We run air support for mountain and flood rescue and need hexacopter drones that carry medical kit, ropes, radios or cameras to people.
Our own crews fly them, and our own workshop repairs them and bears the cost.

1. Carry 8 kg. Our payloads bolt on with four M4 screws on a 76 mm square and take 12 V, up to 0.8 A, through a four-pole M8 plug. They are up to 300 mm wide, 180 mm long and 150 mm tall.
2. At full payload, no more than a fifth of the shaking at rotor speed may reach the payload.
3. 1600 mm between opposite rotor axes, to suit our landing trailers.
4. Hover for half an hour at full payload, on about 2.1 kW from a 45.6 V battery set, which our chargers serve.
5. Take off below 25 kg with payload, the limit of our permit.
6. Losing one motor, its speed control or its wiring must not bring the aircraft down.
7. Land fully loaded at 1.5 m/s on level, hard ground without damage.
8. Stow in a vehicle locker of 1000 x 800 x 700 mm. One person makes it ready with no tool but a coin, and a mistake in doing so must show at a glance.
9. Work in rain and dust to IP54, from -20 to 65 °C.
10. A crew member can stop all rotors at the aircraft or by radio. No single electrical fault may do so in flight.
11. Motors, legs and outer skins can be replaced with hand tools.
12. We expect 120 a year through the maker, at a price near 9,000 euros each, ready to fly.
13. The maker is a machining, sheet-metal and plastics workshop. It cannot laminate fibre composites, and most heat treatment must go out.

## Design

**Lift for 21 kg**

1. *Mass.* My budget is 11.7 kg ready to fly. With the chosen metals and plastics it comes to an estimated 13.3 kg before leads, so I size for 21.3 kg loaded: 209 N, or 35 N a rotor.
2. *Propellers.* The 1600 mm layout puts neighbouring rotors 800 mm apart. Propellers of 28 inch (711 mm) leave 89 mm between their circles. Lifting 35 N through a 0.397 m² disc takes 208 W ideally; at 60% overall, six take 2.1 kW. Propellers of 24 inch would need 28/24 as much, 2.4 kW.
3. *Drive.* Each propeller sits directly on an outrunner motor, without a reducer. Hover needs 1.2 N m at 2,350 rpm; the motor gives 1.8 N m lasting and 2.7 N m at peak, where it lifts over 7 kg. Two 12 x 24 x 6 bearings carry that 69 N.
4. *One motor lost.* The opposite rotor is throttled back and four carry 21.3 / 4 = 5.3 kg each, about the lasting torque. Held level, the aircraft can then correct its heading in one direction only.
5. *Energy.* Two six-cell 25 Ah packs in series give 45.6 V and 1.14 kWh: 1.14 / 2.1 = 0.54 h, or 32 minutes to empty.

**Getting 1600 mm into a locker**

6. *Arms that plug in.* An arm reaches 528 mm beyond its joint. Folded down, it would hit the ground, since the joint is only 346 mm up. Folded sideways in one plane, it would run into its neighbour, whose joint is 326 mm away. So the arms come off, propellers on, and a damaged one is swapped whole.
7. *Coupling.* A pilot 40 mm long enters a socket, and a hand-turned M48 x 1.5 collar draws a 20 degree cone into its mouth, which removes play there. It carries 69 N x 0.474 m = 33 N m. A pawl drops into one of 18 notches, so the collar cannot back off by more than 20 degrees. The power plug mates inside. A pin and slot stand at a different angle for each rotation and colour, so a misplaced arm sits visibly turned. Two white arms mark the nose.
8. *A soft place in each arm.* The 7075 root tube narrows to 24 x 1.2 mm inside the body. This brings the arm's estimated vibration to 21–27 Hz, below the slowest hover at 31 Hz. Stress there is 69 N x 629 mm / 467 mm³ = 93 MPa.

**Skeleton and skin**

9. *Skeleton.* Six milled root blocks, 48 mm high, stand between a deck and a top ring of 2 mm 7075-T6. An arm's 46 N m becomes 0.9 kN of push and pull in the plates, 50 mm apart.
10. *Skin.* A load-bearing laminate shell would be lighter, but the maker cannot make it and the price would not bear buying it in. Two formed ASA shells of 1.3 mm keep the weather out, carry no flight load, and screw to the sockets and skeleton.

**Landing without breaking the belly**

11. *Arches.* Four legs clamped to the belly would each put their bending into it. Instead, two tubes run from skid to skid, pinned in four forks, so left and right bending balance inside the tube. Nylon shoes let the feet slide apart.
12. *Tube.* I size for 1.7 m/s, or 31 J. The estimate is 350 N a foot and up to 420 MPa in 14 x 2.5 mm tube. 7075-T6 yields at 455 MPa; 6061-T6, at 240, would bend. The 100 mm shoulder radius stretches the tube by 14 / 200 = 7%, too near the breaking stretch of hard 7075, so it is bent soft and then aged.

**A quiet payload**

13. Four silicone bushes total 30 N/mm. The 8 kg sinks 2.6 mm and bounces at 12 Hz against rotors at 39 Hz, so about 0.11 of the shaking passes. The payload face stands 243 mm above the ground.

**Power, heat and stopping**

14. *Branches.* Each arm has its own 30 A fuse, MOSFET and gate supply on the central board. Hover takes 46 / 6 = 7.7 A a branch. The limit of 28 A a branch totals 168 A, within the battery plugs' 300 A peak.
15. *Leads.* Power and signal leads run inside the tubes to a potted speed controller in each pod. Auxiliary plugs with different pin-outs do not interchange.
16. *Cooling.* A 50 mm fan draws filtered air past the packs, which would otherwise warm by an estimated 15 K.
17. *Stop.* The button under the tail and the radio receiver each act on two lines at once. One line alone stops nothing.

**Making**

- Shells and canopy: ASA formed over male tools and routed. The roots of the arm stubs are blended at 14 mm.
- Pods: 720 a year justify a mould. Glass-filled nylon, 0.7 degree draft, no lip at the mouth so that the core draws; the neck is then bored parallel for bonding.
- Deck, ring, motor and payload plates: laser-cut aluminium, with holes finished in jigs.
- Sockets, spigots, root tubes and collars: turned. Root blocks, brackets and tees: milled.
- Canopy frame, plug carriers, pawls, mast and shoes: printed nylon, which needs no moulds.
- Arches: quenched and aged outside, bent here between the two.
- Bought: motors, speed controllers, propellers, packs, avionics, plugs, bushes and fan.

**Assembly and service**

1. Bond and rivet root tubes into blocks and sockets; screw the blocks to the deck.
2. Add gear plates, payload posts, fan, lower shell and arch brackets.
3. Fit the board, avionics, top ring and upper shell.
4. Bolt on the arches; add tees, shoes, skids and the payload plate.
5. Build each arm on the bench, plug it in and tighten its collar.
6. Fit propellers, battery tray, packs and canopy.

Two coin-slot screws open the canopy. Each motor comes out on its plate by four screws; its plug is then cut free of its tape, and sealed afresh with putty and tape. An arch leaves by two cross bolts, once the payload plate is off, the skid pins are driven out and the skids withdrawn. Replacing the lower shell is slow: payload plate, skids, arches and pawls come off first.

**Check**

1. Payload: met for 8 kg, the M4 square, size and plug (0.9 A available). Lasting lift is 6 x 5.3 = 32 kg, and 243 - 150 = 93 mm stay free under the tallest load. Above the longest loads the plug has 54 mm of height.
2. Shaking: 0.11 calculated; to be tested. With only 2 kg aboard, about two thirds passes.
3. Rotor spacing: met, 1600 mm.
4. Endurance: missed with a reserve; to be tested. The 32 minutes leave almost no reserve; keeping 20% back gives 26 minutes. The packs need at least 2.1 x 0.5 / 0.8 = 1.31 kWh at their present mass, so dearer cells, and more for what the leads and the changes below weigh. The chargers serve a 45.6 V set, but each pack is 22.8 V: the 12-cell packs under point 10 cure that.
5. Take-off mass: met, about 21.7 kg with leads, though my own budget is exceeded. The changes below must stay within the 3.3 kg left to 25.
6. Motor loss: enough thrust, but heading is not held. A control mode that lets the aircraft turn yet keeps it level must be worked out, then tested. The packs are in series, so losing one still brings the aircraft down.
7. Landing: sufficient by estimate, with 420 MPa at 1.7 m/s and under 400 at 1.5, against 455 at yield; to be drop-tested. If the feet catch, the shock reaches about 24 g and the deck nears yield. On one skid at 10 degrees of bank, deck and ring reach it beside the root blocks. Both need inspection afterwards. Deck and ring need doublers beside the blocks, still to be sized.
8. Locker: met. The body is 655 x 624 x 463 mm; six arms, each 872 mm long with its propeller in line, lie above it in one 85 mm layer, 6 x 108 = 648 mm wide, which makes 548 mm in height. A coin is the only tool, apart from the key for the payload's own screws. Mistakes: partly met. A misplaced arm shows at a glance, but a collar left slightly loose must be felt by hand. A sprung bayonet collar must replace the thread: it turns to a stop, where alone its mark meets the stub's. Its grip is to be tested.
9. Weather: missed in heat; the rest to be tested. Packs over 45 °C prevent arming, so hot days shorten flights, and 65 °C stops them. Packs need a cooled box until take-off, and a heated one at -20 °C, where cells give less charge; both temperatures are to be worked out.
10. Stop: button and radio each stop all rotors, and no single fault in the stop lines does; to be tested. Turning rotors bar the way to the button, so crew there need a hand-held radio stop, which neither a stuck contact nor a lost signal may trip in flight. Missed for the supply and control: a failed pack, main lead or flight controller, or a short across the board's common rail, stops all six, as does a receiver that wrongly switches both stop lines. Parallel 12-cell packs, each with its own lead and rail and a diode to every branch, a second controller, and a second receiver so that each works one line, must cure that, at some mass.
11. Repair: met, with hex keys, spanners, a hammer, a pin punch and a knife. A shrink sleeve on a motor's plug would need a hot-air gun at each change, so self-fusing tape seals it, over putty that fills the gaps between the three leads.
12. Price: not costed. Formed skins, printed small parts and laser-cut plates serve it. Parts, labour and the changes must be costed against 9,000 euros before release.
13. Maker: met but for the arches. Propellers are bought and heat treatment goes out, but quenched 7075 hardens within hours, so its cold transport to our bender must be arranged.

The arm frequencies also need a tap test; the rotors pass through them while running up.

None of these changes is in the model below; I hold its release for packs and their boxes, board, controllers, receivers, motor-loss mode, hand-held stop, bayonet collars, doublers and costing.

design.py (build123d, millimetres) builds the pieces and their assembly, and ends with product, the parts list, where each made piece names the folder of its shop programs. Its other words: bodies: what moves as one, the first standing still; joins: how the copies of a body hold; joints: a tree, each at 0 in the pose drawn; after: joints that move first; holds_by: the pair that keeps a setting, or hand, or load; stops: copies that meet at the end of a range; cables: drawn only; order: each copy with the way it comes from, and how far; show: about six seconds of the product at work; comes_out: pulls right out; in_place: wound, tied or threaded where it sits; limbs: a latch, tab or flap that bends as part of its piece; carries: the load of its use; yearly: how many are made in a year; spec: the ratings, loads, sizes and flows of such a product; drives: what moves each axis; tools: tool points with their payload; balances: it walks, flies, swims or balances; tolerances: datums, sizes and fits that matter, by piece. Part 1 of 4:

FILE: design.py
"""Rescue hexacopter: 1600 mm wheelbase, 8 kg payload, six plug-in arms. The nose, between the white arms, is at -y."""
import functools
import math

from build123d import *

# The body is two formed skins that meet at the plane of the arms, each screwed to the skeleton, and each pod is bonded on its tube

# Layout. Heights count from the plane of the arms.
ARM_Z, ARMS, ROTOR_R = 346, 6, 800
WHITE_ARMS = (5, 6)
BOND, PAINT_T = 0.1, 0.1  # adhesive gap a side; primer and paint
CLEAR = {2.5: 2.9, 3: 3.4, 4: 4.5, 5: 5.5}  # ISO 273 medium
PITCH = {2.5: 0.45, 3: 0.5, 4: 0.7, 5: 0.8}

# Body
BODY_R, DOME_H, SKIN, CROWN_R = 176, 117, 1.3, 5
BELLY_FLAT_R = 120
FACET_BEARINGS, FACET_R, FACET_Z, FACET_DIP, FACET = (30, 90, 150), 165, -24, 40, (32, 64, 5)  # flats under the tail for the stop button and two aerials
STUB_END, STUB_BLEND, STUB_HOLE_D = 313, 14, 3.3
STUB_ROWS = [(120, 32), (175, 33), (215, 33.5), (240, 32.7), (266, 29.3), (290, 25.5)]  # along the arm, radius
STUB_R, RIM_GAP = STUB_ROWS[-1][1], 0.1  # the rims stand just apart, so that each shell seats on the sockets
SEAM_Z, SEAM_GAP, LEDGE_ROUND = 54, 0.4, 1
HATCH_R, HATCH_FLAT, HATCH_LUG_R, HATCH_ROUND = 142.5, 132, 13, 8
LIP_H, LIP_T, LIP_PRESS = 4, 1.6, 0.4  # a rubber strip laps the joint of the shells from inside, by so much each way
STUB_SEAL_X, STUB_SEAL_D, STUB_SEAL_T = 276.5, 52.6, 3  # a foam ring on each socket closes its stub, squeezed by a quarter
LUG_BEARINGS, LUG_W, LUG_T, LUG_SCREW_R, LUG_RS = (17, 163, 197, 343), 12, 2.5, 136, (131, 153)  # four lugs hold the upper shell down on the top ring

# Canopy. The hinge and two catches hold it at three even places, each with about 30 N, and the gasket stays squeezed between them.
HINGE_Y, HINGE_L, HINGE_LEAF, HINGE_T, KNUCKLE_D, HINGE_PIN_D = -156, 25, 16, 1.2, 4.4, 2
BODY_LEAF_HOLES, CANOPY_LEAF_HOLES = [[(x, HINGE_Y + reach) for x in (-8, 8)] for reach in (7, 12)]
LEAF_SCREW_D, LEAF_SCREW_LS, LEAF_HEAD_D, LEAF_PILOT, LEAF_CLEAR = 2.2, (9.5, 6.5), 3.8, 1.8, 2.5  # countersunk tapping screws, in body and canopy
HINGE_Z, FRAME_Z = SEAM_Z + PAINT_T + KNUCKLE_D / 2, SEAM_Z + PAINT_T + KNUCKLE_D
CANOPY_R, HINGE_NOTCH = 155, (HINGE_L + 1, 13, 2)
FRAME_H, FRAME_GAP, FRAME_IN_R, FRAME_OUT_R, CANOPY_OPEN = 10, 3.4, 137.5, 149.5, 189.6
FRAME_TOP, FRAME_LUG, FRAME_DIP = 69.5, (16, 74), (26, 66)  # the frame's flat top; width and top at each catch, and at each corner of the packs
GASKET_W, GASKET_T, HATCH_LIP = 5, 5, 1  # soft EPDM foam, 20 kPa at a quarter's squeeze
CATCH_BEARINGS, CATCH_R, CATCH_Z, CATCH_BOSS_D, CATCH_BOSS_HOLE, CATCH_FOOT_L = (30, 150), 143, 64.5, 12, 12.6, 6  # sunk in the dome
CATCH_D, CATCH_L, CATCH_THREAD_L, CATCH_HEAD, CATCH_SLOT = 4, 16, 6, (8, 3), 1.6
CLIP, CLIP_AT, CLIP_ROOM = (7, 3.2, 0.6), 9, (8.4, 7)  # E-clip DIN 6799, which keeps the screw in the canopy
HATCH_BLOCK, HATCH_BLOCK_ROUND, HATCH_BLOCK_R, INSERT_D, INSERT_L = (24, 16, 9), 3, 144, 5, 6
CATCH_TURNS = round((CATCH_L - CATCH_Z + SEAM_Z - SKIN) / PITCH[CATCH_D])

# Skeleton
PLATE_T, DECK_R, DECK_WAIST_R, DECK_TIP_W = 2, 155, 124, 46
RING_R, RING_IN_R, RING_LOBE_R, RING_LOBE_AT, RING_TONGUE = 158, 130, 45, (90, 81), (44, 60, 6)
ROOT_R, ROOT_L, ROOT_W, ROOT_H, ROOT_HUB_D, ROOT_LIP, ROOT_LIP_D = 131, 22, 41, 48, 47, 2, 38
ROOT_HOLES = [(ROOT_L / 2 + x, y) for x in (-6.5, 6.5) for y in (-16.5, 16.5)]
ROOT_TAP_DEPTH, ROOT_DRILL_DEPTH, ROOT_ROUND, ROOT_BLEND = 6.8, 7.8, 1, 6
DECK_TOP, RING_Z = -ROOT_H / 2, ROOT_H / 2
DECK_Z = DECK_TOP - PLATE_T
BELLY_POST_L, BELLY_POSTS = 18, [(x, y) for x in (-76, 76) for y in (-68, 68)]  # the lower shell is screwed to four standoffs under the deck
BELLY_H = BELLY_POST_L + SKIN - DECK_Z
DECK_WINDOW, DECK_EYE_D, DECK_EYE_R, DECK_NOSE = (76, 56, 10), 36, 103, (78, 34, 6)
DECK_BAYS = {(0, 68): (36, 52, 12), (0, -56): (44, 28, 12), (-68, 0): (36, 44, 12), (68, 0): (36, 44, 12)}  # by their centres
RIVET_D, RIVET_HOLE, RIVET_HEAD, RIVET_BULB = 3, 3.1, (6.3, 1.3), 4.3  # blind rivets, in jig-drilled holes, clock and back up each bonded tube end
ROOT_RIVET_X, ROOT_RIVET_ANGLE = 12, 90

# Arm and coupling. Lengths count outward from the socket's mouth.
# Each root tube is waisted, inside its stub, to a spring of 9 to 12 N/mm at the rotor. In free flight the arms then sway at 21 to 24 Hz and flap together at
# 23 to 27 Hz, under the slowest hover, 31 Hz (1850 rpm, unloaded): the rotors pass both only while they run up on the ground. The waist bears 92 MPa at peak thrust.
TUBE_D, TUBE_WALL, JOINT_R = 42, 0.7, 326
TUBE_LEAD, TUBE_LEAD_ANGLE, TUBE_LEAD_BLEND = 0.4, 15, 3  # both ends of an arm tube taper, by more than the drag ring's squeeze of 0.25, under the collar and in the pod
ROOT_WALL, WAIST_D, WAIST_WALL, WAIST_CONE, WAIST_BLEND, WAIST_LAND, WAIST_FILL = 0.8, 24, 1.2, 16, 30, 2, 1.5  # land: past each seat; fill: thickens the cones' wide ends
COLLAR_D, COLLAR_L, COLLAR_ROUND, FLUTES, FLUTE_D, FLUTE_DEPTH, FLUTE_L = 54, 23, 3, 18, 6, 0.6, 17
THREAD_D, THREAD_PITCH, THREAD_L, COLLAR_TURNS = 48, 1.5, 9, 5  # M48 x 1.5
RELIEF_D, COLLAR_RELIEF_D, COLLAR_RELIEF_L, COLLAR_BORE = 45.6, 48.6, 3.5, 42.4
SOCKET_L, SOCKET_TAIL_D, SOCKET_BORE, SOCKET_DEPTH, SOCKET_WEB, WEB_BORE, SOCKET_RIVET_X = 65, 44.2, 42, 46, 3, 28, -57
SOCKET_LANDS, LAND_D = [(STUB_END - JOINT_R, -18), (-26, -39)], 2 * (STUB_R - SKIN)  # the skins lie on these
CONE_L, CONE_ANGLE, FLANGE_GAP = 3, 20, 0.4  # the collar draws the spigot into a cone, which leaves no play at the mouth
PILOT_D, PILOT_L, PILOT_WAIST_D, PILOT_WAIST = 41.94, 40, 39.6, (-11, -28)
FLANGE_D, FLANGE_T, SPIGOT_L, CABLE_BORE, LEAD_IN = 45.8, 4, 30, 37, 0.5
CORD, GROOVE_W, SEAL_X, SEAL_GROOVE_D, DRAG_X, DRAG_GROOVE_D = 1.5, 2, -6, 39.5, 8, 44.5
KEY_X, KEY_D, KEY_HOLE, KEY_L, KEY_SLOT_W, KEY_SLOT_L = -35, 3, 2.97, 5, 3.1, 10.5
KEY_TURNS = (0, 180, 0, 180, 90, -90)  # socket and spigot are turned so far on each arm: it fits upright only where hand and colour are its own
NOTCH_W, NOTCH_L = 4, 3.5  # ratchet notches in the collar's mouth, one between each two flutes
PAWL_W, PAWL_T, PAWL_PLAY, PAWL_FOOT_T, PAWL_BACK, PAWL_ROOT, PAWL_TAB = 14, 1.2, 0.2, 4, -46, -27.4, (-5, 2.6)  # a pawl under each stub; its tab starts there and rises so far
PAWL_TOOTH, PAWL_RAMPS, PAWL_BITE, PAWL_LIFT, PAWL_PEG_X, PAWL_PEG_D = (4.2, 4), (2.1, 3), 1.5, 7, -42, 4  # tooth and ramps along and across; lifted by so many degrees, it frees the collar
STUB_SCREW_X, TUBE_SCREW_X, RADIAL_D, RADIAL_L = -30, 24, 2.5, 4
RADIAL_ANGLES, UNDERNEATH = (0, 90, 180, 270), 180
SKIN_ANGLES = [a for a in RADIAL_ANGLES if a != UNDERNEATH]  # the stub screw underneath is longer, and holds the pawl too
SCREW_LAND_X, SCREW_LAND_BORE = 20.5, 34  # the spigot's wall thickens under its screws
GROMMET_T, ARM_CORES = 3, {"red": (3.4, 2.5, -13), "black": (3.4, -2.5, -13), "white": (2.4, 0, -8)}  # each lead's diameter and place in the tube
LIMITER_D, LIMITER_BORE, LIMITER_L, LIMITER_HEAD = 4.8, 3.2, 3, (7, 0.6)  # a headed sleeve takes each M3 screw's clamp past the nylon
CARRIER_D, CARRIER_T, CARRIER_WALL, CARRIER_LEDGE, CARRIER_KEY = 40.8, 2.8, 1.2, 1.2, (2.9, 3, 2)
CARRIER_SCREW_R, CARRIER_FLOAT, PLUG_X, PLUG_GAP = 17.3, 0.3, -42, 0.5  # the stub's plug floats on two sleeves, and finds the arm's
XT90, XT90_L, XT90_NOSE, XT90_PINS = (21, 10), 16, 6, 11  # Amass XT90 housing
XT60, XT60_L, XT60_PW_L, XT60_NOSE, XT60_PINS = (15.6, 8.2), 16, 9.5, 7.7, 7.2  # Amass XT60 housing
QS8, QS8_L, QS8_NOSE, QS8_PINS, QS8_RIM = (34, 15), 20, 10, 17, (1.5, 2)  # QS8-S housing, and the rim of its rear cover
PLUG_SHROUD, PLUG_GRIP = 1, 0.02
XT60_SHOULDER, XT60_LEG_D, XT60_LEG_HOLE = 7.65, 2.4, 2.7  # Amass XT60PW legs
SOCKET_BACK = SOCKET_DEPTH + SOCKET_WEB
ROOT_TUBE_L = JOINT_R - SOCKET_BACK - ROOT_R - ROOT_LIP

# Pod. Lengths count from the rotor's axis.
POD_D, POD_TOP, POD_TOP_D, POD_BOTTOM, POD_BOTTOM_D, POD_WALL, POD_FOOT_ROUND, POD_RIM_ROUND = 108, 30, 105, -32, 100, 1.8, 10, 1.4
MOUTH_D, DRAFT = 102, 0.7  # the mouth has no turned-in lip, so that the core draws
NECK_BLEND, NECK_SEAT_X, NECK_BORE = 4, -56, 39.6
NECK_ROWS = [(-94, 22.5, 22.5), (-88, 23.1, 23.1), (-81, 23.5, 23.4), (-71, 23.6, 23.3), (-61, 23.8, 23.1), (-50, 24.5, 22.8), (-38, 26, 22.5)]  # half width, half height
POD_FLOOR, POD_KNEE_Z = POD_BOTTOM + POD_WALL, -17
POD_RIVET_XS, POD_RIVET_R, POD_RIVET_PAD = (-83, -68), 23, 7  # under the neck
COLUMN_R, COLUMN_D, COLUMN_BORE, COLUMN_RIB = 40, 10.6, 7.6, 1.2
VENT_X, VENT_SLOT = 29, (28, 9)
ARM_TUBE_L = ROTOR_R + NECK_SEAT_X - JOINT_R - FLANGE_T

# Rotor drive
THICK_T, MOUNT_D, MOUNT_Z, MOUNT_EYE_D, MOUNT_WINDOW = 3, 94, 1, 20, (23, 44.5, 9, 4)  # window: inner and outer radius, spoke, corner
MOTOR_Z, MOTOR_PCD, MOTOR_BASE_D, MOTOR_BASE_H, MOTOR_NECK_D = MOUNT_Z + THICK_T, 36, 46, 6, 29
BEARING, BEARING_ZS = (12, 24, 6), (2, 14)  # 6901-2Z
STATOR_D, STATOR_Z, STATOR_H, SLOTS, POLES = 81, 9, 10, 36, 42
BELL_D, BELL_Z, BELL_TOP, BELL_SEAT, BELL_SPOKES, AIR_GAP, MAGNET_T = 88, 7, 26, 33, 6, 0.4, 1.8
ESC, ESC_HOLE_Y, ESC_LEAD_Z, ESC_LEAD_Y, ESC_SIGNAL_Y, PHASE_YS = (36, 68, 16), 24, 7, 4, 13, (-5, 0, 5)  # all its leads are potted in
PHASE_PLUG, PHASE_PLUG_Z, PHASE_WRAP_L = (22, 21.5, 10), -8, 34  # a mated Amass MR60 pair in putty and tape, which close on the leads at both ends
PROP_D, PROP_PITCH, HUB_D, HUB_H, HUB_BORE, HUB_PCD, CAP_D = 711, 213, 38, 8, 10, 20, 29  # 28 x 8.4 inch
BLADE_ROWS = [(10, 26, 7, 0), (32, 30, 6.5, 9), (65, 48, 6, 19), (110, 64, 5.5, 90), (170, 61, 4.5, 90), (240, 48, 3.5, 90), (300, 34, 2.4, 90), (340, 21, 1.6, 90), (PROP_D / 2, 9, 1, 90)]  # radius, chord, thickness, steepest angle
PROP_Z = MOTOR_Z + BELL_SEAT

# Landing gear. Two arches run from skid to skid, each on two cross bolts, and spring along their whole length while the skids slide apart on nylon shoes.
# Fully loaded they take a fall of 100 mm, or a touchdown at 1.7 m/s: 340 MPa and 8 g on concrete, 420 MPa and 6.5 g with no friction at all.
# If both feet are caught, it is 24 g: tray, gear plates and payload mount bear that, and the deck comes near its yield.
ARCH_D, ARCH_WALL, ARCH_TOP, ARCH_Y, ARCH_Z, ARCH_LEAN = 14, 2.5, 235, 26, -55, 10
SHOULDER_R, SHOULDER_SWEEP, LEG_R, LEG_SWEEP = 100, 36, 290, 38
SKID_D, SKID_WALL, SKID_L, FOOT_D, FOOT_L = 10, 1.5, 620, 14, 12
TEE_L, TEE_H, TEE_W, TEE_BRANCH_L, TEE_SEAT, TEE_THROAT, TEE_ROUND = 30, 12.6, 17, 30, 10, 4, 5
SHOE_T, SHOE_TOP = 1.6, -3  # under each tee
SKID_PIN_D, SKID_PIN_L = 3, 16  # a spring pin holds the skid in each tee
SKID_PIN_WALL, SKID_PIN_CHAMFER, SKID_PIN_SLOT = 0.6, 0.6, 0.36  # ISO 8752
STOP_D, STOP_WALL, STOP_L = 12, 0.9, 10
BRACKET, BRACKET_X, BRACKET_TOE, BRACKET_FORK, BRACKET_HOLES = (12, 23, 3), 105, 7, (ARCH_D + 0.2, 15.5), (-6, 6)
BRACKET_TAP_DEPTH, BRACKET_DRILL_DEPTH, ARCH_BOLT_HOLE = 8, 10.5, 4.1
BRACKET_SLOT = (BRACKET[0] + 0.6, BRACKET[1] + 0.6, BRACKET[2] + 0.3)  # openings in the belly
GEAR_PLATE = [(90, 14), (51, 37), (51, 52), (100, 52), (112, 38), (DECK_R, DECK_TIP_W / 2)]  # half outline, with a horn out to each payload post
GEAR_T, GEAR_ROUND, GEAR_EYE_D, GEAR_EYE_XS = 4, 4, 18, (110, 142)
GEAR_Z = DECK_Z - GEAR_T
LEG_FALL = SHOULDER_SWEEP + LEG_SWEEP
sin, cos, tan = (lambda a: math.sin(math.radians(a))), (lambda a: math.cos(math.radians(a))), (lambda a: math.tan(math.radians(a)))
SHOULDER = (ARCH_TOP / 2 + SHOULDER_R * sin(SHOULDER_SWEEP), SHOULDER_R * (cos(SHOULDER_SWEEP) - 1))
KNEE = (SHOULDER[0] + LEG_R * (sin(LEG_FALL) - sin(SHOULDER_SWEEP)), SHOULDER[1] + LEG_R * (cos(LEG_FALL) - cos(SHOULDER_SWEEP)))
TEE_LEAN = math.degrees(math.asin(sin(LEG_FALL) * sin(ARCH_LEAN)))
TEE_ROLL = math.degrees(math.atan(1 / tan(LEG_FALL) / cos(ARCH_LEAN)))
SKID_Z = (TEE_H / 2 - TEE_ROUND) * cos(TEE_ROLL) + (TEE_W / 2 - TEE_ROUND) * sin(TEE_ROLL) + TEE_ROUND + SHOE_T - ARM_Z  # it stands on the shoes
SHIN = ((ARCH_Z - SKID_Z) / cos(ARCH_LEAN) + KNEE[1]) / sin(LEG_FALL)
SKID_X, TEE_Y = KNEE[0] + SHIN * cos(LEG_FALL), ARCH_Y + (ARCH_Z - SKID_Z) * tan(ARCH_LEAN)
SKID_HOLES = (SKID_L / 2 - TEE_Y, SKID_L / 2 + TEE_Y)

# The payload rests on four tall, soft bushes, 30 N/mm in all: 8 kg sinks 2.6 mm and bounces at 12 Hz in flight, 2 kg at 21 Hz, against rotors at 39 and 33 Hz.
# Payload mount
POSTS = [(x, y) for x in (-58, 58) for y in (-44, 44)]
POST_D, POST_L, POST_PIN_D, POST_TAP_DEPTH, POST_DRILL_DEPTH = 9, 34, 7, 9, 12
POST_HOLE, POST_Z = 9.6, GEAR_Z - POST_L  # the posts hang from the gear plates; the gaps round them drain the belly
DAMPER_D, DAMPER_BORE, DAMPER_H, DAMPER_NECK_D, DAMPER_LIP, PAYLOAD_T = 17, 9, 24, 11, 3, 4  # lip: the rebound washer above the plate
PENNY, POST_WASHER = (20, 4.3, 1.5), (14, 7.4, 1.6)  # penny washer M4, and DIN 125 M7
PAYLOAD_Z = POST_Z - POST_WASHER[2] - DAMPER_LIP - PAYLOAD_T
POST_PIN_L = POST_WASHER[2] + DAMPER_LIP + PAYLOAD_T + DAMPER_H
PAYLOAD_PLATE, PAYLOAD_SQUARE, PAYLOAD_WINDOW, PAYLOAD_KG = (138, 110, 11), 76, (116, 56, 10), 8
PAYLOAD_TAPS = [(x * PAYLOAD_SQUARE / 2, y * PAYLOAD_SQUARE / 2) for x in (-1, 1) for y in (-1, 1)]
PAYLOAD_STANDOFF = (4, 7, 30, 8, 8)  # thread, flats, length, stud, depth: four M4 make the payload's face, below the dampers and their screws
PAYLOAD_SLOT, PAYLOAD_SLOT_Y = (58, 13), 41.5
OUTLET_D, OUTLET_TAIL, OUTLET_CUPS = 10, 12, 3  # M8 A-coded panel socket, IEC 61076-2-104
OUTLET_AT = (DECK_EYE_R * cos(300), DECK_EYE_R * sin(300))  # ahead of the payload, under an eye of the deck

# Supply and avionics
TRAY, TRAY_T, TRAY_POST_L = (212, 196, 30), 1.5, 20
TRAY_POST_X, TRAY_POST_Y, TRAY_EAR_W = 111, 47, 12
TRAY_POSTS = [(x, y) for x in (-TRAY_POST_X, TRAY_POST_X) for y in (-TRAY_POST_Y, TRAY_POST_Y)]
TRAY_Z = DECK_TOP + TRAY_POST_L
TRAY_END_X, TRAY_END_W, TRAY_END_H, TRAY_BEND_R, END_PAD = 110, 74, 20, 1.5, (74, 15, 3)  # turned-up, padded ends hold the packs lengthwise
PACK, PACK_CORNER, PACK_EDGE, PACK_Y, PAD = (208, 91, 65), 10, 4, 49, (46, 83, 2)
PACK_MOST, PACK_ROOM = (213, 95, 70), 3  # the bay takes packs up to this size
BAY = (PACK_MOST[0] + 2 * PACK_ROOM, 2 * (PACK_Y + PACK_ROOM) + PACK_MOST[1], PACK_CORNER + PACK_ROOM)
PAD_CORNER, TRAY_WINDOW, TRAY_EYE, TRAY_EYE_X = 15, (100, 69, 10), (22, 55, 10), 70
PADS = [(side * (PACK[0] - PAD[0]) / 2, y) for side in (-1, 1) for y in (-PACK_Y, PACK_Y)]  # under the packs' ends; air passes under their middles
REST, REST_PIP, REST_PIP_Y = (4, 56, 20), (3, 1.2), 16  # thickness, width under the tray and on the deck
RESTS = [(x, y) for x in (-96, 96) for y in (-PACK_Y, PACK_Y)]  # they take the packs' weight straight down to the gear plates
COVER, COVER_CORNER = (112, 180, 0.5), 4  # closes the tray's windows over the board
PACK_Z, LEAD_OUTLET_X = TRAY_Z + TRAY_T + PAD[2], 80
BELT_X, BELT_W, BELT_T, BELT_SLOT = 68, 20, 1.2, 2.4
BOARD, BOARD_CORNER, BOARD_STANDOFF = (104, 144, 1.6), 4, (3, 5.5, 5, 6, 4)  # standoff: thread, flats, length, stud, depth
BOARD_HOLES, BOARD_HOLE_D = [(x, y) for x in (-46, 46) for y in (-54, 54)], 3.2
BOARD_Z = DECK_TOP + BOARD_STANDOFF[2]
BOARD_TOP = BOARD_Z + BOARD[2]
OUTLETS = [(1, 0), (1, 22), (-1, 22), (-1, 0), (-1, -22), (1, -22)]  # side and y of each arm's socket
PLUS, MINUS, MAIN_LEAD_D, MAIN_LEAD_HOLE = (10, 64), (-10, 64), 5.5, 4.8  # the bare ends of the 8 AWG pair are bent down and soldered through the board
SENSE_PLUG, STANDBY_PLUG, RADIO_PLUG, AUX_PLUG, STOP_PLUG, KILL_PLUG = (-16, -66), (13, -66), (26, -66), (-9.5, -11), (8.5, -11), (-9.5, -23)
FAN_PLUG, FAN_SWITCH_PLUG = (-8.5, 29), (-9.5, 12.5)
AVIONICS_Y, AVIONICS_PLATE, AVIONICS_ROUND, MOUNT_H = -121, (74, 42, 1.5), 5, 8
MOUNTS = [(x, y) for x in (-32, 32) for y in (-10, 10)]
CONTROLLER, RECEIVER, TRANSMITTER, COMPASS, OUTPUT_PITCH = (54, 39, 14), (40, 18, 9), (50, 24, 12), (20, 16, 7), 8
RECEIVER_Y, TRANSMITTER_Y, COMPASS_Y = -88, 143, -146
SMA_D, SMA_PITCH, SMA_L, SMA_HOLE, WHIP_D, WHIP_LS, WHIP_Y = 6.35, 0.706, 9, 6.5, 7, (31, 83), 106  # SMA bulkhead, 1/4-36; quarter waves of 2.4 GHz and 900 MHz
BUTTON_D, BUTTON_HOLE, BUTTON_COLLAR, BUTTON_HEAD, BUTTON_RISE, BUTTON_TRAVEL = 16, 16.2, (20, 5), (30, 14), 27, 4  # mushroom stop button for a 16 mm hole
BUTTON_THREAD_L, BUTTON_PANEL, BUTTON_NUT_H, BUTTON_DEEP, BUTTON_TAB_L = 9.5, 2, 4, 28, 6
MAST_Y, MAST_H, MAST_D, MAST_FOOT, GNSS_D, GNSS_H = -115, 38, 12, (36, 18, 4), 32, 12  # the aerial stands above the packs
STAND_Y, STAND, STAND_SOCKETS, STAND_FOOT_X, STAND_WALL = 112, (102, 22, 5), (-30, 30), 57, 1.8  # a finger fits at both ends of each battery plug
MAST_BORE, MAST_CAP_D, STAND_FOOT, STAND_H, STAND_WINDOW = 8, 20, (128, 14), 18, (28, 11, 4)
MAST_PILOT = (10.6, 3)  # locates the mast, and keeps its lead off the ring's edge
MAST_HOLES = [(x, MAST_Y) for x in (-13, 13)]
STAND_HOLES = [(x, STAND_Y) for x in (-STAND_FOOT_X, STAND_FOOT_X)]
LUG_HOLES = [(LUG_SCREW_R * cos(a), LUG_SCREW_R * sin(a)) for a in LUG_BEARINGS]
CLINCH_HOLE = 4.2  # self-clinching nut M3
DECK_NUTS, RING_NUTS = [*BOARD_HOLES, *[(x, AVIONICS_Y + y) for x, y in MOUNTS]], MAST_HOLES + STAND_HOLES + LUG_HOLES

# Cooling air comes in through a filter in the belly, under a fan in the deck, and leaves through a second filter
FAN_S, FAN_T, FAN_P, FAN_HOLE, FAN_BORE, FAN_HUB, FAN_BLADES, FAN_STRUT = 50, 10, 40, 4.3, 47.2, 25, 7, (3.8, 2)  # axial fan 50 x 50 x 10
FAN_BEARING, FAN_EYE_D, FAN_SCREW_D, FAN_SCREW_L = 60, 46, 5, 10
FAN = Rot(0, 0, FAN_BEARING) * Pos(DECK_EYE_R, 0, 0)
FAN_SCREWS = [tuple((FAN * Pos(v, v)).position)[:2] for v in (-FAN_P / 2, FAN_P / 2)]
VENTS, FILTER_T, FAN_GASKET_BORE = [tuple(FAN.position)[:2], (0, -85)], 5, 43
LOUVRE_W, LOUVRES = 5, {-16: 22, -8: 36, 0: 40, 8: 36, 16: 22}  # slots under each filter: their lengths, by their y

UP, DOWN = (Align.CENTER, Align.CENTER, Align.MIN), (Align.CENTER, Align.CENTER, Align.MAX)
BEARINGS = [360 / ARMS * k for k in range(ARMS)]
ROOT_SCREWS = [((ROOT_R + x) * cos(a) - y * sin(a), (ROOT_R + x) * sin(a) + y * cos(a)) for a in BEARINGS for x, y in ROOT_HOLES]
BRACKETS = [(x, y) for y in (ARCH_Y, -ARCH_Y) for x in (BRACKET_X, -BRACKET_X)]
BRACKET_SCREWS = [(x, y + v) for x, y in BRACKETS for v in BRACKET_HOLES]
CATCHES = [(CATCH_R * cos(a), CATCH_R * sin(a)) for a in CATCH_BEARINGS]
FACETS = [Rot(0, 0, a) * Pos(FACET_R, 0, FACET_Z) * Rot(0, 90 + FACET_DIP, 0) for a in FACET_BEARINGS]  # their z points outward
FACET_HOLES = (SMA_HOLE, BUTTON_HOLE, SMA_HOLE)


def ring_of(radius, count=4, start=45):
    return [(radius * cos(start + 360 / count * k), radius * sin(start + 360 / count * k)) for k in range(count)]


def across_x(x):
    return Plane.YZ.offset(x)


def radial(x, radius, angle):
    """A place on a tube that lies along x; its z points outward, at that angle from the top."""
    return Pos(x, 0, 0) * Rot(angle, 0, 0) * Pos(0, 0, radius)


# ---------------------------------------------------------------- body

def dome_section(inset):
    with BuildSketch() as section:
        Ellipse(BODY_R - inset, DOME_H - inset)
        crown = (DOME_H - inset) * math.sqrt(1 - (CROWN_R / BODY_R) ** 2)
        Rectangle(BODY_R + 1, crown, align=Align.MIN, mode=Mode.INTERSECT)
    return section.sketch


def belly_section(inset):
    with BuildSketch() as section:
        with BuildLine():
            flank = EllipticalCenterArc((BELLY_FLAT_R, 0), BODY_R - BELLY_FLAT_R - inset, BELLY_H - inset, start_angle=270, arc_size=90)
            Polyline(flank @ 1, (0, 0), (0, inset - BELLY_H), flank @ 0)
        make_face()
    return section.sketch


def stub_section(inset, end=STUB_END):
    with BuildSketch() as section:
        with BuildLine():
            swell = Spline([(x, r - inset) for x, r in STUB_ROWS], tangents=[(1, 0), (1, 0)])
            Polyline(swell @ 1, (end, STUB_R - inset), (end, 0), (STUB_ROWS[0][0], 0), swell @ 0)
        make_face()
    return section.sketch


@functools.cache
def hull(side, inset, end=STUB_END):
    """The upper (1) or lower (-1) half of the body with its six stubs, solid, inset from the skin."""
    with BuildPart() as stub:
        revolve(stub_section(inset, end), Axis.X if side > 0 else Axis((0, 0, 0), (-1, 0, 0)), 180)
    with BuildPart() as half:
        with BuildSketch(Plane.XZ.rotated((0, 0, 30))) as section:
            if side > 0:
                add(dome_section(inset))
                Rectangle(BODY_R + 1, SEAM_Z - inset, align=Align.MIN, mode=Mode.INTERSECT)
                fillet(section.vertices().group_by(Axis.Y)[-1].sort_by(Axis.X)[-1], LEDGE_ROUND + SKIN - inset)
            else:
                add(belly_section(inset))
        revolve(axis=Axis.Z)
        with PolarLocations(0, ARMS):
            add(stub.part)
        roots = [e for e in half.edges().filter_by(GeomType.BSPLINE) if abs((e @ 0.5).Z) > 5 and math.hypot((e @ 0.5).X, (e @ 0.5).Y) < BODY_R]
        fillet(roots, STUB_BLEND + inset)
        if side < 0:
            with Locations(*[facet * Pos(0, 0, -inset) for facet in FACETS]):
                Box(*FACET, align=UP, mode=Mode.SUBTRACT)
    return half.part


def hatch_outline(radius=HATCH_R, grow=0):
    """Round, with a flat for the hinge and a lug for each catch; the offset rounds its corners."""
    with BuildSketch() as outline:
        Circle(radius - HATCH_ROUND)
        with Locations((0, HATCH_ROUND - HATCH_FLAT)):
            Rectangle(2 * BODY_R, BODY_R, align=(Align.CENTER, Align.MAX), mode=Mode.SUBTRACT)
        with Locations(*CATCHES):
            Circle(HATCH_LUG_R + HATCH_ROUND, mode=Mode.SUBTRACT)
        offset(amount=HATCH_ROUND + grow)
    return outline.sketch


STUB_SCREWS = [Rot(0, 0, a) * radial(JOINT_R + STUB_SCREW_X, STUB_R, turn) for a in BEARINGS for turn in RADIAL_ANGLES]
PAWL_PEGS = [Rot(0, 0, a) * radial(JOINT_R + PAWL_PEG_X, STUB_R + 0.5, UNDERNEATH) for a in BEARINGS]


def make_upper_shell():
    with BuildPart() as shell:
        add(hull(1, 0))
        add(hull(1, SKIN, STUB_END + 2), mode=Mode.SUBTRACT)
        split(bisect_by=Plane.XY.offset(RIM_GAP / 2), keep=Keep.TOP)
        extrude(hatch_outline(), DOME_H, mode=Mode.SUBTRACT)
        with Locations(*STUB_SCREWS):
            Cylinder(STUB_HOLE_D / 2, 4 * SKIN, mode=Mode.SUBTRACT)
        with Locations(*[(x, y, SEAM_Z) for x, y in BODY_LEAF_HOLES]):
            Hole(LEAF_CLEAR / 2, 2 * SKIN)
        with Locations(*[(x, y, SEAM_Z) for x, y in CATCHES]):
            Hole(CLEAR[CATCH_D] / 2, 2 * SKIN)
    return shell.part


def make_lower_shell():
    with BuildPart() as shell:
        add(hull(-1, 0))
        add(hull(-1, SKIN, STUB_END + 2), mode=Mode.SUBTRACT)
        split(bisect_by=Plane.XY.offset(-RIM_GAP / 2), keep=Keep.BOTTOM)
        with Locations(*STUB_SCREWS):
            Cylinder(STUB_HOLE_D / 2, 4 * SKIN, mode=Mode.SUBTRACT)
        with Locations(*PAWL_PEGS):
            Cylinder(PAWL_PEG_D / 2, 4 * SKIN, mode=Mode.SUBTRACT)
        with BuildSketch():
            with Locations(*BELLY_POSTS):
                Circle(CLEAR[3] / 2)
            for v, length in LOUVRES.items():
                with Locations(*[(x, y + v) for x, y in VENTS]):
                    SlotOverall(length, LOUVRE_W)
            with Locations(*BRACKETS):
                RectangleRounded(*BRACKET_SLOT)
            with Locations(*POSTS):
                Circle(POST_HOLE / 2)
            with Locations(OUTLET_AT):
                Circle(OUTLET_D / 2 + 0.1)
            with Locations((0, WHIP_Y)):
                Circle(SMA_HOLE / 2)
        extrude(amount=-BELLY_H - 1, mode=Mode.SUBTRACT)
        for facet, d in zip(FACETS, FACET_HOLES):
            with Locations(facet):
                Hole(d / 2, 2 * SKIN)
    return shell.part


def make_seam_seal():
    """Stuck inside the lower shell's rim, it ends against the seals of two stubs. Its lip presses on the upper shell, which drops over it."""
    end = STUB_SEAL_X + LIP_PRESS
    with BuildPart() as behind:
        with BuildSketch():
            Polygon((0, 0), (end, 0), (end, end * tan(30)), (end * cos(60), end * sin(60)), align=None)
        extrude(amount=-LIP_H)
        add(hull(-1, SKIN + LIP_T), mode=Mode.SUBTRACT)
    with BuildPart() as seal:
        add(behind.part & hull(-1, SKIN - LIP_PRESS))
        mirror(about=Plane.XY, mode=Mode.REPLACE)
        add(behind.part & hull(-1, SKIN))
    return seal.part


def make_stub_seal():
    return sleeve(STUB_SEAL_D, SOCKET_TAIL_D, STUB_SEAL_T)


def make_shell_lug():
    """Bonded under the ledge while its foot is screwed to the top ring; the screw is reached through the hatch."""
    (toe, heel), low, high, foot = LUG_RS, RING_Z + PLATE_T, SEAM_Z - SKIN - BOND, MAST_FOOT[2]
    with BuildPart() as lug:
        with BuildSketch(Plane.XZ):
            Polygon((toe, low), (HATCH_R + LUG_T, low), (HATCH_R + LUG_T, high - 2 * LUG_T), (heel, high - LUG_T / 2), (heel, high), (HATCH_R, high), (HATCH_R, low + foot + 1), (HATCH_R - 1, low + foot), (toe, low + foot), align=None)
        extrude(amount=LUG_W / 2, both=True)
        with Locations((LUG_SCREW_R, 0, low + foot)):
            Hole(CLEAR[3] / 2)
    return lug.part


def make_canopy():
    with BuildPart() as canopy:
        with BuildSketch(Plane.XZ):
            add(dome_section(0))
            add(dome_section(SKIN), mode=Mode.SUBTRACT)
            with Locations((0, SEAM_Z + SEAM_GAP)):
                Rectangle(CANOPY_R, DOME_H, align=Align.MIN, mode=Mode.INTERSECT)
        revolve(axis=Axis.Z)
        with BuildSketch():
            with Locations((0, HINGE_Y)):
                RectangleRounded(*HINGE_NOTCH)
            with Locations(*CATCHES):
                Circle(CATCH_BOSS_HOLE / 2)
        extrude(amount=DOME_H, mode=Mode.SUBTRACT)
    return canopy.part


def make_canopy_frame():
    """Bonded inside the canopy's edge: it stiffens the dome, bears on the gasket, and takes the hinge and the catches. Its bond face ends in a land of about 2 at rim and top."""
    low, (lug_w, lug_top), (dip_w, dip_top) = SEAM_Z + FRAME_GAP, FRAME_LUG, FRAME_DIP
    corner = math.degrees(math.atan2(BAY[1] / 2 - BAY[2], BAY[0] / 2 - BAY[2]))
    with BuildPart() as frame:
        with BuildSketch(Plane.XZ):
            add(dome_section(SKIN + BOND))
            with Locations((0, low)):
                Rectangle(FRAME_OUT_R, lug_top - low, align=Align.MIN, mode=Mode.INTERSECT)
        revolve(axis=Axis.Z)
        with BuildSketch():
            add(hatch_outline(FRAME_IN_R))
            RectangleRounded(BAY[0] - PACK_ROOM, BAY[1] - PACK_ROOM, BAY[2] - PACK_ROOM / 2)
        extrude(amount=DOME_H, mode=Mode.SUBTRACT)
        with BuildSketch(Plane.XY.offset(FRAME_TOP)):  # the lugs stand higher, and close each catch's well against the dome
            Circle(BODY_R)
            for a in CATCH_BEARINGS:
                Rectangle(BODY_R + 1, lug_w, rotation=a, align=(Align.MIN, Align.CENTER), mode=Mode.SUBTRACT)
        extrude(amount=FRAME_H, mode=Mode.SUBTRACT)
        with Locations(*[Rot(0, 0, a) * Pos(FRAME_IN_R, 0, dip_top) for a in (corner, 180 - corner, 180 + corner, -corner)]):
            Box(dip_w, dip_w, FRAME_H, align=UP, mode=Mode.SUBTRACT)
        for a in CATCH_BEARINGS:  # each boss stands on the ledge on two feet, which set the gasket's squeeze
            with Locations(Rot(0, 0, a) * Pos(CATCH_R, 0, SEAM_Z)):
                Cylinder(CATCH_BOSS_D / 2, CATCH_Z - SEAM_Z, align=UP)
                Cylinder(CLIP_ROOM[0] / 2, CLIP_ROOM[1], align=UP, mode=Mode.SUBTRACT)
                Box(CATCH_BOSS_D, CLIP[0] + 0.6, FRAME_GAP, align=UP, mode=Mode.SUBTRACT)
                with GridLocations(CATCH_BOSS_D, 0, 2, 1):  # square ends
                    Box(CATCH_BOSS_D - CATCH_FOOT_L, CATCH_BOSS_D, FRAME_GAP, align=UP, mode=Mode.SUBTRACT)
                Hole(CLEAR[CATCH_D] / 2)
        with Locations(*[(x, y, CATCH_Z) for x, y in CATCHES]):
            Cylinder(CATCH_BOSS_HOLE / 2, 2 * FRAME_H, align=UP, mode=Mode.SUBTRACT)
        with Locations((0, HINGE_Y, FRAME_Z)):  # mortise for the leaf
            Box(HINGE_NOTCH[0], 2 * HINGE_LEAF + 0.6, FRAME_H, align=DOWN, mode=Mode.SUBTRACT)
        with Locations(*[(x, y, FRAME_Z) for x, y in CANOPY_LEAF_HOLES]):
            Cylinder(LEAF_PILOT / 2, FRAME_H, align=UP, mode=Mode.SUBTRACT)
    return frame.part


def make_gasket():
    """Follows the hatch's edge, inside the hinge and the catches."""
    with BuildPart() as gasket:
        with BuildSketch():
            add(hatch_outline(grow=HATCH_LIP + GASKET_W))
            add(hatch_outline(grow=HATCH_LIP), mode=Mode.SUBTRACT)
        extrude(amount=GASKET_T)
    return gasket.part


def make_hatch_block():
    """Bonded under the ledge: at the nose it takes the hinge's screws, at each catch an insert in a blind hole."""
    with BuildPart() as block:
        with BuildSketch():
            RectangleRounded(*HATCH_BLOCK[:2], HATCH_BLOCK_ROUND)
            with Locations(*[(x, -y - HATCH_BLOCK_R) for x, y in BODY_LEAF_HOLES]):
                Circle(LEAF_PILOT / 2, mode=Mode.SUBTRACT)
        extrude(amount=-HATCH_BLOCK[2])
        with Locations((0, CATCH_R - HATCH_BLOCK_R)):
            Hole(INSERT_D / 2, INSERT_L + 1.5)
    return block.part


def hinge_leaf(side, knuckles, holes):
    """A leaf below (-1) or above (1) the pin, shut."""
    with BuildPart() as leaf:
        with BuildSketch(Plane.XY.offset(side * KNUCKLE_D / 2)):
            with Locations((0, HINGE_LEAF)):
                Rectangle(HINGE_L, HINGE_LEAF - KNUCKLE_D / 2 - 0.2, align=(Align.CENTER, Align.MAX))
            with Locations(*[(x, 0) for x in knuckles]):
                Rectangle(HINGE_L / 3 - 0.1, KNUCKLE_D, align=(Align.CENTER, Align.MIN))
        extrude(amount=-side * HINGE_T)
        with Locations(*[across_x(x) for x in knuckles]):
            Cylinder(KNUCKLE_D / 2, HINGE_L / 3 - 0.1)
        with Locations(Plane.YZ):
            Cylinder(HINGE_PIN_D / 2 + (0.03 if side > 0 else -0.02), 2 * HINGE_L, mode=Mode.SUBTRACT)
        with Locations(*[Pos(x, y - HINGE_Y, side * (KNUCKLE_D / 2 - HINGE_T)) * Rot(90 + 90 * side, 0, 0) for x, y in holes]):
            CounterSinkHole(LEAF_CLEAR / 2, LEAF_HEAD_D / 2, HINGE_T, 90)
    return leaf.part


def make_body_leaf():
    return hinge_leaf(-1, (-HINGE_L / 3, HINGE_L / 3), BODY_LEAF_HOLES)


def make_canopy_leaf():
    return hinge_leaf(1, (0,), CANOPY_LEAF_HOLES)


# ---------------------------------------------------------------- skeleton

def make_deck():
    with BuildPart() as deck:
        with BuildSketch():
            with BuildLine():
                tip = lambda a, side: Vector(DECK_R, side * DECK_TIP_W / 2).rotate(Axis.Z, a)
                for a in BEARINGS:
                    Line(tip(a, -1), tip(a, 1))
                    ThreePointArc(tip(a, 1), Vector(DECK_WAIST_R, 0).rotate(Axis.Z, a + 30), tip(a + 60, -1))
            make_face()
            with Locations((0, AVIONICS_Y)):
                RectangleRounded(*DECK_NOSE)
            RectangleRounded(*DECK_WINDOW, mode=Mode.SUBTRACT)
            with Locations(*[(x, y) for x, y in ring_of(DECK_EYE_R, ARMS, 0) if abs(y) > 1]):
                Circle(DECK_EYE_D / 2, mode=Mode.SUBTRACT)
            with Locations(FAN):
                Circle(FAN_EYE_D / 2, mode=Mode.SUBTRACT)
            with Locations(*FAN_SCREWS):
                Circle(CLEAR[FAN_SCREW_D] / 2, mode=Mode.SUBTRACT)
            with Locations((GEAR_EYE_XS[0], 0), (-GEAR_EYE_XS[0], 0)):
                Circle(GEAR_EYE_D / 2, mode=Mode.SUBTRACT)
            for centre, bay in DECK_BAYS.items():
                with Locations(centre):
                    RectangleRounded(*bay, mode=Mode.SUBTRACT)
            with Locations(*ROOT_SCREWS, *TRAY_POSTS, *BELLY_POSTS):
                Circle(CLEAR[3] / 2, mode=Mode.SUBTRACT)
            with Locations(*POSTS, *BRACKET_SCREWS):
                Circle(CLEAR[4] / 2, mode=Mode.SUBTRACT)
            with Locations(*DECK_NUTS):
                Circle(CLINCH_HOLE / 2, mode=Mode.SUBTRACT)
        extrude(amount=PLATE_T)
    return deck.part


def make_top_ring():
    """Lobes keep its width round the packs' corners; a tongue at the nose carries the GNSS mast, a shelf at the tail the battery sockets.
    Their windows are open to the bay, so that the ring comes off with the leads left soldered."""
    with BuildSketch() as opening:
        Circle(RING_IN_R)
        with Locations((0, BAY[1] / 2)):
            Rectangle(2 * RING_R, RING_R, align=(Align.CENTER, Align.MIN), mode=Mode.SUBTRACT)
        with Locations((0, MAST_Y + MAST_D)):
            RectangleRounded(*RING_TONGUE, align=(Align.CENTER, Align.MAX), mode=Mode.SUBTRACT)
        RectangleRounded(*BAY)
        with Locations(*[(x, STAND_Y + STAND_WINDOW[1] / 2) for x in STAND_SOCKETS]):
            RectangleRounded(STAND_WINDOW[0], STAND_Y - PACK_Y, STAND_WINDOW[2], align=(Align.CENTER, Align.MAX))
    with BuildPart() as ring:
        with BuildSketch():
            Circle(RING_R)
            with GridLocations(2 * RING_LOBE_AT[0], 2 * RING_LOBE_AT[1], 2, 2):
                Circle(RING_LOBE_R)
            add(opening.sketch, mode=Mode.SUBTRACT)
            with Locations(*[(x, AVIONICS_Y + y) for x, y in MOUNTS if y < 0]):  # for the key of the two front avionics screws
                Circle(CLEAR[4] / 2, mode=Mode.SUBTRACT)
            with Locations((0, MAST_Y)):
                Circle(MAST_PILOT[0] / 2 + 2 * BOND, mode=Mode.SUBTRACT)
            with Locations(*ROOT_SCREWS):
                Circle(CLEAR[3] / 2, mode=Mode.SUBTRACT)
            with Locations(*RING_NUTS):
                Circle(CLINCH_HOLE / 2, mode=Mode.SUBTRACT)
        extrude(amount=PLATE_T)
    return ring.part


def root_block_outline():
    with BuildSketch() as outline:
        RectangleRounded(ROOT_W, ROOT_H, ROOT_ROUND)
        Circle(ROOT_HUB_D / 2)
        fillet([v for v in outline.vertices() if abs(math.hypot(v.X, v.Y) - ROOT_HUB_D / 2) < 0.01 and abs(v.Y) > 1], ROOT_BLEND)
    return outline.sketch

def make_root_block():
    with BuildPart() as block:
        with BuildSketch(Plane.YZ):
            add(root_block_outline())
            Circle(ROOT_LIP_D / 2, mode=Mode.SUBTRACT)
        extrude(amount=ROOT_L)
        with Locations(across_x(ROOT_L)):
            CounterSinkHole(TUBE_D / 2 + BOND, TUBE_D / 2 + BOND + LEAD_IN, ROOT_L - ROOT_LIP, 90)
        with Locations(*[Rot(turn, 0, 0) * Pos(x, y, ROOT_H / 2) for turn in (0, 180) for x, y in ROOT_HOLES]):
            Hole(3 / 2, ROOT_DRILL_DEPTH)
        with Locations(radial(ROOT_RIVET_X, ROOT_HUB_D / 2, ROOT_RIVET_ANGLE)):
            Hole(RIVET_HOLE / 2, 5)
    return block.part


def tube_along_x(diameter, wall, length):
    with BuildPart() as tube:
        with BuildSketch(Plane.YZ):
            Circle(diameter / 2)
            Circle(diameter / 2 - wall, mode=Mode.SUBTRACT)
        extrude(amount=length)
    return tube.part


ROOT_TUBE_HOLES = [radial(x, TUBE_D / 2, ROOT_RIVET_ANGLE) for x in (ROOT_RIVET_X - ROOT_LIP, ROOT_TUBE_L + SOCKET_BACK + SOCKET_RIVET_X)]
WAIST_FROM, WAIST_TO = ROOT_L - ROOT_LIP + WAIST_LAND, ROOT_TUBE_L - SOCKET_L + SOCKET_BACK - WAIST_LAND
ROOT_TUBE_OUTSIDE, ROOT_TUBE_INSIDE = [[(0, end), (WAIST_FROM - fill, end), (WAIST_FROM + WAIST_CONE, waist), (WAIST_TO - WAIST_CONE, waist), (WAIST_TO + fill, end), (ROOT_TUBE_L, end)]
                                       for end, waist, fill in ((TUBE_D, WAIST_D, 0), (TUBE_D - 2 * ROOT_WALL, WAIST_D - 2 * WAIST_WALL, WAIST_FILL))]  # (x, diameter)


def make_root_tube():
    with BuildPart() as tube:
        with BuildSketch() as section:
            add(section_between(ROOT_TUBE_OUTSIDE, ROOT_TUBE_INSIDE))
            fillet(section.vertices().group_by(Axis.Y)[1], WAIST_BLEND)
        revolve(axis=Axis.X)
        with Locations(*ROOT_TUBE_HOLES):
            Hole(RIVET_HOLE / 2, 3)
    return tube.part


# ---------------------------------------------------------------- coupling: profiles are (x, diameter)

(LAND_A, LAND_B), TUBE_SEAT_D, TAIL_D = SOCKET_LANDS, TUBE_D + 2 * BOND, TUBE_D - 2 * TUBE_WALL - 2 * BOND
LAND_RAMP = (LAND_D - SOCKET_TAIL_D) / 2
CONE_D = SOCKET_BORE + 2 * CONE_L * tan(CONE_ANGLE)
SPIGOT_CONE = [((PILOT_D - CONE_D) / 2 / tan(CONE_ANGLE), PILOT_D), (FLANGE_GAP, CONE_D + 2 * FLANGE_GAP * tan(CONE_ANGLE))]
CARRIER_SCREWS = ring_of(CARRIER_SCREW_R, 2)
SOCKET_OUTSIDE = [(0, RELIEF_D), (-(THREAD_D - RELIEF_D) / 2, THREAD_D), (-THREAD_L, THREAD_D), (-THREAD_L, RELIEF_D), (LAND_A[0], RELIEF_D), (LAND_A[0], LAND_D), (LAND_A[1], LAND_D),
                  (LAND_A[1], SOCKET_TAIL_D), (LAND_B[0], SOCKET_TAIL_D), (LAND_B[0], LAND_D), (LAND_B[1], LAND_D), (LAND_B[1] - LAND_RAMP, SOCKET_TAIL_D), (-SOCKET_L, SOCKET_TAIL_D)]
SOCKET_INSIDE = [(0, CONE_D), (-CONE_L, SOCKET_BORE), (-SOCKET_DEPTH, SOCKET_BORE), (-SOCKET_DEPTH, WEB_BORE), (-SOCKET_BACK, WEB_BORE), (-SOCKET_BACK, TUBE_SEAT_D),
                 (LEAD_IN - SOCKET_L, TUBE_SEAT_D), (-SOCKET_L, TUBE_SEAT_D + 2 * LEAD_IN)]
SPIGOT_OUTSIDE = [(-PILOT_L, PILOT_D - 2 * LEAD_IN), (1 - PILOT_L, PILOT_D), (PILOT_WAIST[1], PILOT_D), (PILOT_WAIST[1], PILOT_WAIST_D), (PILOT_WAIST[0], PILOT_WAIST_D), (PILOT_WAIST[0], PILOT_D),
                  (SEAL_X - GROOVE_W / 2, PILOT_D), (SEAL_X - GROOVE_W / 2, SEAL_GROOVE_D), (SEAL_X + GROOVE_W / 2, SEAL_GROOVE_D), (SEAL_X + GROOVE_W / 2, PILOT_D), *SPIGOT_CONE,
                  (FLANGE_GAP, FLANGE_D), (FLANGE_T, FLANGE_D), (FLANGE_T, TAIL_D), (SPIGOT_L - LEAD_IN, TAIL_D), (SPIGOT_L, TAIL_D - 2 * LEAD_IN)]
SPIGOT_INSIDE = [(-PILOT_L, CABLE_BORE), (SCREW_LAND_X - (CABLE_BORE - SCREW_LAND_BORE) / 2, CABLE_BORE), (SCREW_LAND_X, SCREW_LAND_BORE), (SPIGOT_L, SCREW_LAND_BORE)]
FLUTE_R = COLLAR_D / 2 + FLUTE_D / 2 - FLUTE_DEPTH
COLLAR_THREAD = (-COLLAR_TURNS * THREAD_PITCH, FLANGE_T - COLLAR_RELIEF_L)
COLLAR_INSIDE = [(-COLLAR_L / 2, COLLAR_RELIEF_D), (COLLAR_THREAD[0], COLLAR_RELIEF_D), (COLLAR_THREAD[0], THREAD_D), (COLLAR_THREAD[1], THREAD_D), (COLLAR_THREAD[1], COLLAR_RELIEF_D),
                 (FLANGE_T, COLLAR_RELIEF_D), (FLANGE_T, COLLAR_BORE), (DRAG_X - GROOVE_W / 2, COLLAR_BORE), (DRAG_X - GROOVE_W / 2, DRAG_GROOVE_D), (DRAG_X + GROOVE_W / 2, DRAG_GROOVE_D),
                 (DRAG_X + GROOVE_W / 2, COLLAR_BORE), (COLLAR_L / 2, COLLAR_BORE)]


def section_between(outside, inside):
    with BuildSketch() as section:
        with BuildLine():
            Polyline([(x, d / 2) for x, d in outside + inside[::-1]], close=True)
        make_face()
    return section.sketch


def make_socket():
    with BuildPart() as socket:
        revolve(section_between(SOCKET_OUTSIDE, SOCKET_INSIDE), Axis.X)
        with Locations(*[radial(STUB_SCREW_X, LAND_D / 2, a) for a in RADIAL_ANGLES]):
            Hole(RADIAL_D / 2, 5)
        with Locations(radial(KEY_X, LAND_D / 2, 0)):
            Hole(KEY_HOLE / 2, 5)
        with Locations(*[radial(SOCKET_RIVET_X, SOCKET_TAIL_D / 2, a) for a in RADIAL_ANGLES]):
            Hole(RIVET_HOLE / 2, 3)
        with Locations(*[across_x(-SOCKET_DEPTH) * Pos(spot) for spot in CARRIER_SCREWS]):
            Hole(3 / 2, SOCKET_WEB)
    return socket.part


def make_spigot():
    with BuildPart() as spigot:
        revolve(section_between(SPIGOT_OUTSIDE, SPIGOT_INSIDE), Axis.X)
        with Locations(*[radial(TUBE_SCREW_X, TAIL_D / 2, a) for a in RADIAL_ANGLES]):
            Hole(RADIAL_D / 2, 5)
        with Locations((-PILOT_L, 0, 0)):
            Box(2 * KEY_SLOT_L, KEY_SLOT_W, TUBE_D, align=UP, mode=Mode.SUBTRACT)
    return spigot.part


def make_collar():
    with BuildPart() as collar:
        with BuildSketch() as section:
            add(section_between([(-COLLAR_L / 2, COLLAR_D), (COLLAR_L / 2, COLLAR_D)], COLLAR_INSIDE))
            fillet(section.vertices().group_by(Axis.Y)[-1].sort_by(Axis.X)[-1], COLLAR_ROUND)
            chamfer(section.vertices().group_by(Axis.Y)[-1].sort_by(Axis.X)[0], LEAD_IN)
        revolve(axis=Axis.X)
        with BuildSketch(across_x(COLLAR_L / 2)):
            with PolarLocations(FLUTE_R, FLUTES):
                Circle(FLUTE_D / 2)
        extrude(amount=-FLUTE_L, mode=Mode.SUBTRACT)
        with BuildSketch(across_x(-COLLAR_L / 2)):
            with PolarLocations(COLLAR_D / 2, FLUTES, 180 / FLUTES):
                Rectangle(COLLAR_D - THREAD_D + 1, NOTCH_W)
        extrude(amount=NOTCH_L, mode=Mode.SUBTRACT)
    return collar.part


PAWL_Z, PAWL_TOOTH_X = COLLAR_D / 2 + PAWL_PLAY, NOTCH_L - COLLAR_L / 2 - 0.3


def make_collar_pawl():
    """Drawn on top of the stub. Its foot is screwed through the skin to the socket and clocked by a peg, and its leaf lies unstrained over the collar.
    The tooth's front and one flank are ramps, on which the collar clicks home in its last two turns; the square flank holds it until the tab is lifted."""
    (tab, rise), (long, wide), top, foot = PAWL_TAB, PAWL_TOOTH, PAWL_Z + PAWL_T, STUB_R + PAWL_FOOT_T
    flank, tip = NOTCH_W / 2 - PAWL_PLAY, COLLAR_D / 2 - PAWL_BITE
    with BuildPart() as pawl:
        with BuildSketch(Plane.XZ):
            Polygon((PAWL_BACK, LAND_D / 2), (PAWL_ROOT, LAND_D / 2), (PAWL_ROOT, PAWL_Z), (tab, PAWL_Z), (tab + rise, PAWL_Z + rise), (tab + rise - 0.9, PAWL_Z + rise + 0.9), (tab - 0.5, top),
                    (PAWL_ROOT + 1, top), (PAWL_ROOT, foot), (STUB_SCREW_X - PAWL_FOOT_T, foot), (PAWL_BACK, top), align=None)
        extrude(amount=PAWL_W / 2, both=True)
        revolve(Pos(-JOINT_R, 0) * stub_section(0), Axis.X, mode=Mode.SUBTRACT)
        with Locations((PAWL_PEG_X, 0, LAND_D / 2)):
            Cylinder(PAWL_PEG_D / 2 - 0.1, PAWL_Z - LAND_D / 2, align=UP)
        with Locations((STUB_SCREW_X, 0, foot)):
            Hole(CLEAR[RADIAL_D] / 2)
        for z, (along, across) in ((PAWL_Z, (0, 0)), (tip, PAWL_RAMPS)):
            with BuildSketch(Plane.XY.offset(z)):
                with Locations((PAWL_TOOTH_X - long, flank)):
                    Rectangle(long - along, wide - across, align=(Align.MIN, Align.MAX))
        loft()
    return pawl.part


def plug_outline(size, grow=0):
    """The polarised outline of an XT plug: the corners at its minus pole, toward -x, are cut off."""
    with BuildSketch() as outline:
        Rectangle(size[0] + 2 * grow, size[1] + 2 * grow)
        chamfer(outline.vertices().group_by(Axis.X)[0], size[1] / 4 + grow / 2)
    return outline.sketch


def plug_cage(depth):
    """A polarised pocket for one half of an XT90 pair, from z = 0 down to the ledge on which the plug stops."""
    with BuildPart() as cage:
        with BuildSketch():
            RectangleRounded(*[side + 2 * (BOND + CARRIER_WALL) for side in XT90], CARRIER_WALL)
            add(plug_outline(XT90, -CARRIER_LEDGE), mode=Mode.SUBTRACT)
        extrude(amount=-depth - CARRIER_WALL)
        extrude(plug_outline(XT90, BOND), -depth, mode=Mode.SUBTRACT)
    return cage.part


def make_stub_carrier():
    """Its disc lies on the socket's web, z = 0, and floats on two sleeves; with their screws out, it leaves by the mouth."""
    with BuildPart() as carrier:
        with BuildSketch():
            Circle(CARRIER_D / 2)
            add(plug_outline(XT90, BOND), mode=Mode.SUBTRACT)
            with PolarLocations(CARRIER_SCREW_R + LIMITER_D / 2, 2, 45):
                SlotCenterToCenter(LIMITER_D, LIMITER_D + 2 * CARRIER_FLOAT, mode=Mode.SUBTRACT)
            with Locations((0, CABLE_BORE / 2)):  # lets the key pin pass
                Rectangle(KEY_D + 1, KEY_D, align=(Align.CENTER, Align.MIN), mode=Mode.SUBTRACT)
        extrude(amount=CARRIER_T)
        add(plug_cage(XT90_L + PLUG_GAP - PLUG_X - SOCKET_DEPTH))
    return carrier.part


def make_arm_carrier():
    """Flush with the pilot's end, z = 0; a key in the end of the spigot's slot clocks it and sets its depth."""
    radius, (width, length, high) = CABLE_BORE / 2 - BOND, CARRIER_KEY
    with BuildPart() as carrier:
        Cylinder(radius, KEY_SLOT_L, align=DOWN)
        with Locations((0, 0, -CARRIER_WALL)):
            Cylinder(radius - CARRIER_WALL, KEY_SLOT_L, align=DOWN, mode=Mode.SUBTRACT)
        with Locations((0, radius, -KEY_SLOT_L)):
            Box(width, high, length, align=UP)
        with BuildSketch():
            add(plug_outline(XT90, BOND), rotation=180)
        extrude(amount=-CARRIER_WALL, mode=Mode.SUBTRACT)
        add(plug_cage(XT90_L + PLUG_X + PILOT_L), rotation=(0, 0, 180))
    return carrier.part


def make_lead_grommet():
    """Closes a tube's end against spray, and keeps the three leads off its edge."""
    with BuildPart() as grommet:
        with BuildSketch():
            Circle(TAIL_D / 2)
            for d, across, up in ARM_CORES.values():
                with Locations((across, up)):
                    Circle(d / 2, mode=Mode.SUBTRACT)
        extrude(amount=GROMMET_T)
    return grommet.part


TUBE_TIP_D, TUBE_LEAD_L = TUBE_D - 2 * TUBE_LEAD, TUBE_LEAD / tan(TUBE_LEAD_ANGLE)
ARM_TUBE_OUTSIDE = [(0, TUBE_TIP_D), (TUBE_LEAD_L, TUBE_D), (ARM_TUBE_L - TUBE_LEAD_L, TUBE_D), (ARM_TUBE_L, TUBE_TIP_D)]
ARM_TUBE_HOLES = [*[(radial(TUBE_SCREW_X - FLANGE_T, TUBE_D / 2, a), CLEAR[RADIAL_D]) for a in RADIAL_ANGLES],
                  *[(radial(ARM_TUBE_L - NECK_SEAT_X + x, TUBE_D / 2, UNDERNEATH), RIVET_HOLE) for x in POD_RIVET_XS]]


def make_arm_tube():
    with BuildPart() as tube:
        with BuildSketch() as section:
            add(section_between(ARM_TUBE_OUTSIDE, [(x, TUBE_D - 2 * TUBE_WALL) for x in (0, ARM_TUBE_L)]))
            fillet(section.vertices().group_by(Axis.Y)[-1], TUBE_LEAD_BLEND)
        revolve(axis=Axis.X)
        for place, d in ARM_TUBE_HOLES:
            with Locations(place):
                Hole(d / 2, 3)
    return tube.part


# ---------------------------------------------------------------- pod and rotor

def drafted(d, length):
    """The diameter that a moulded face has grown to, a length further along its pull."""
    return d + 2 * length * tan(DRAFT)
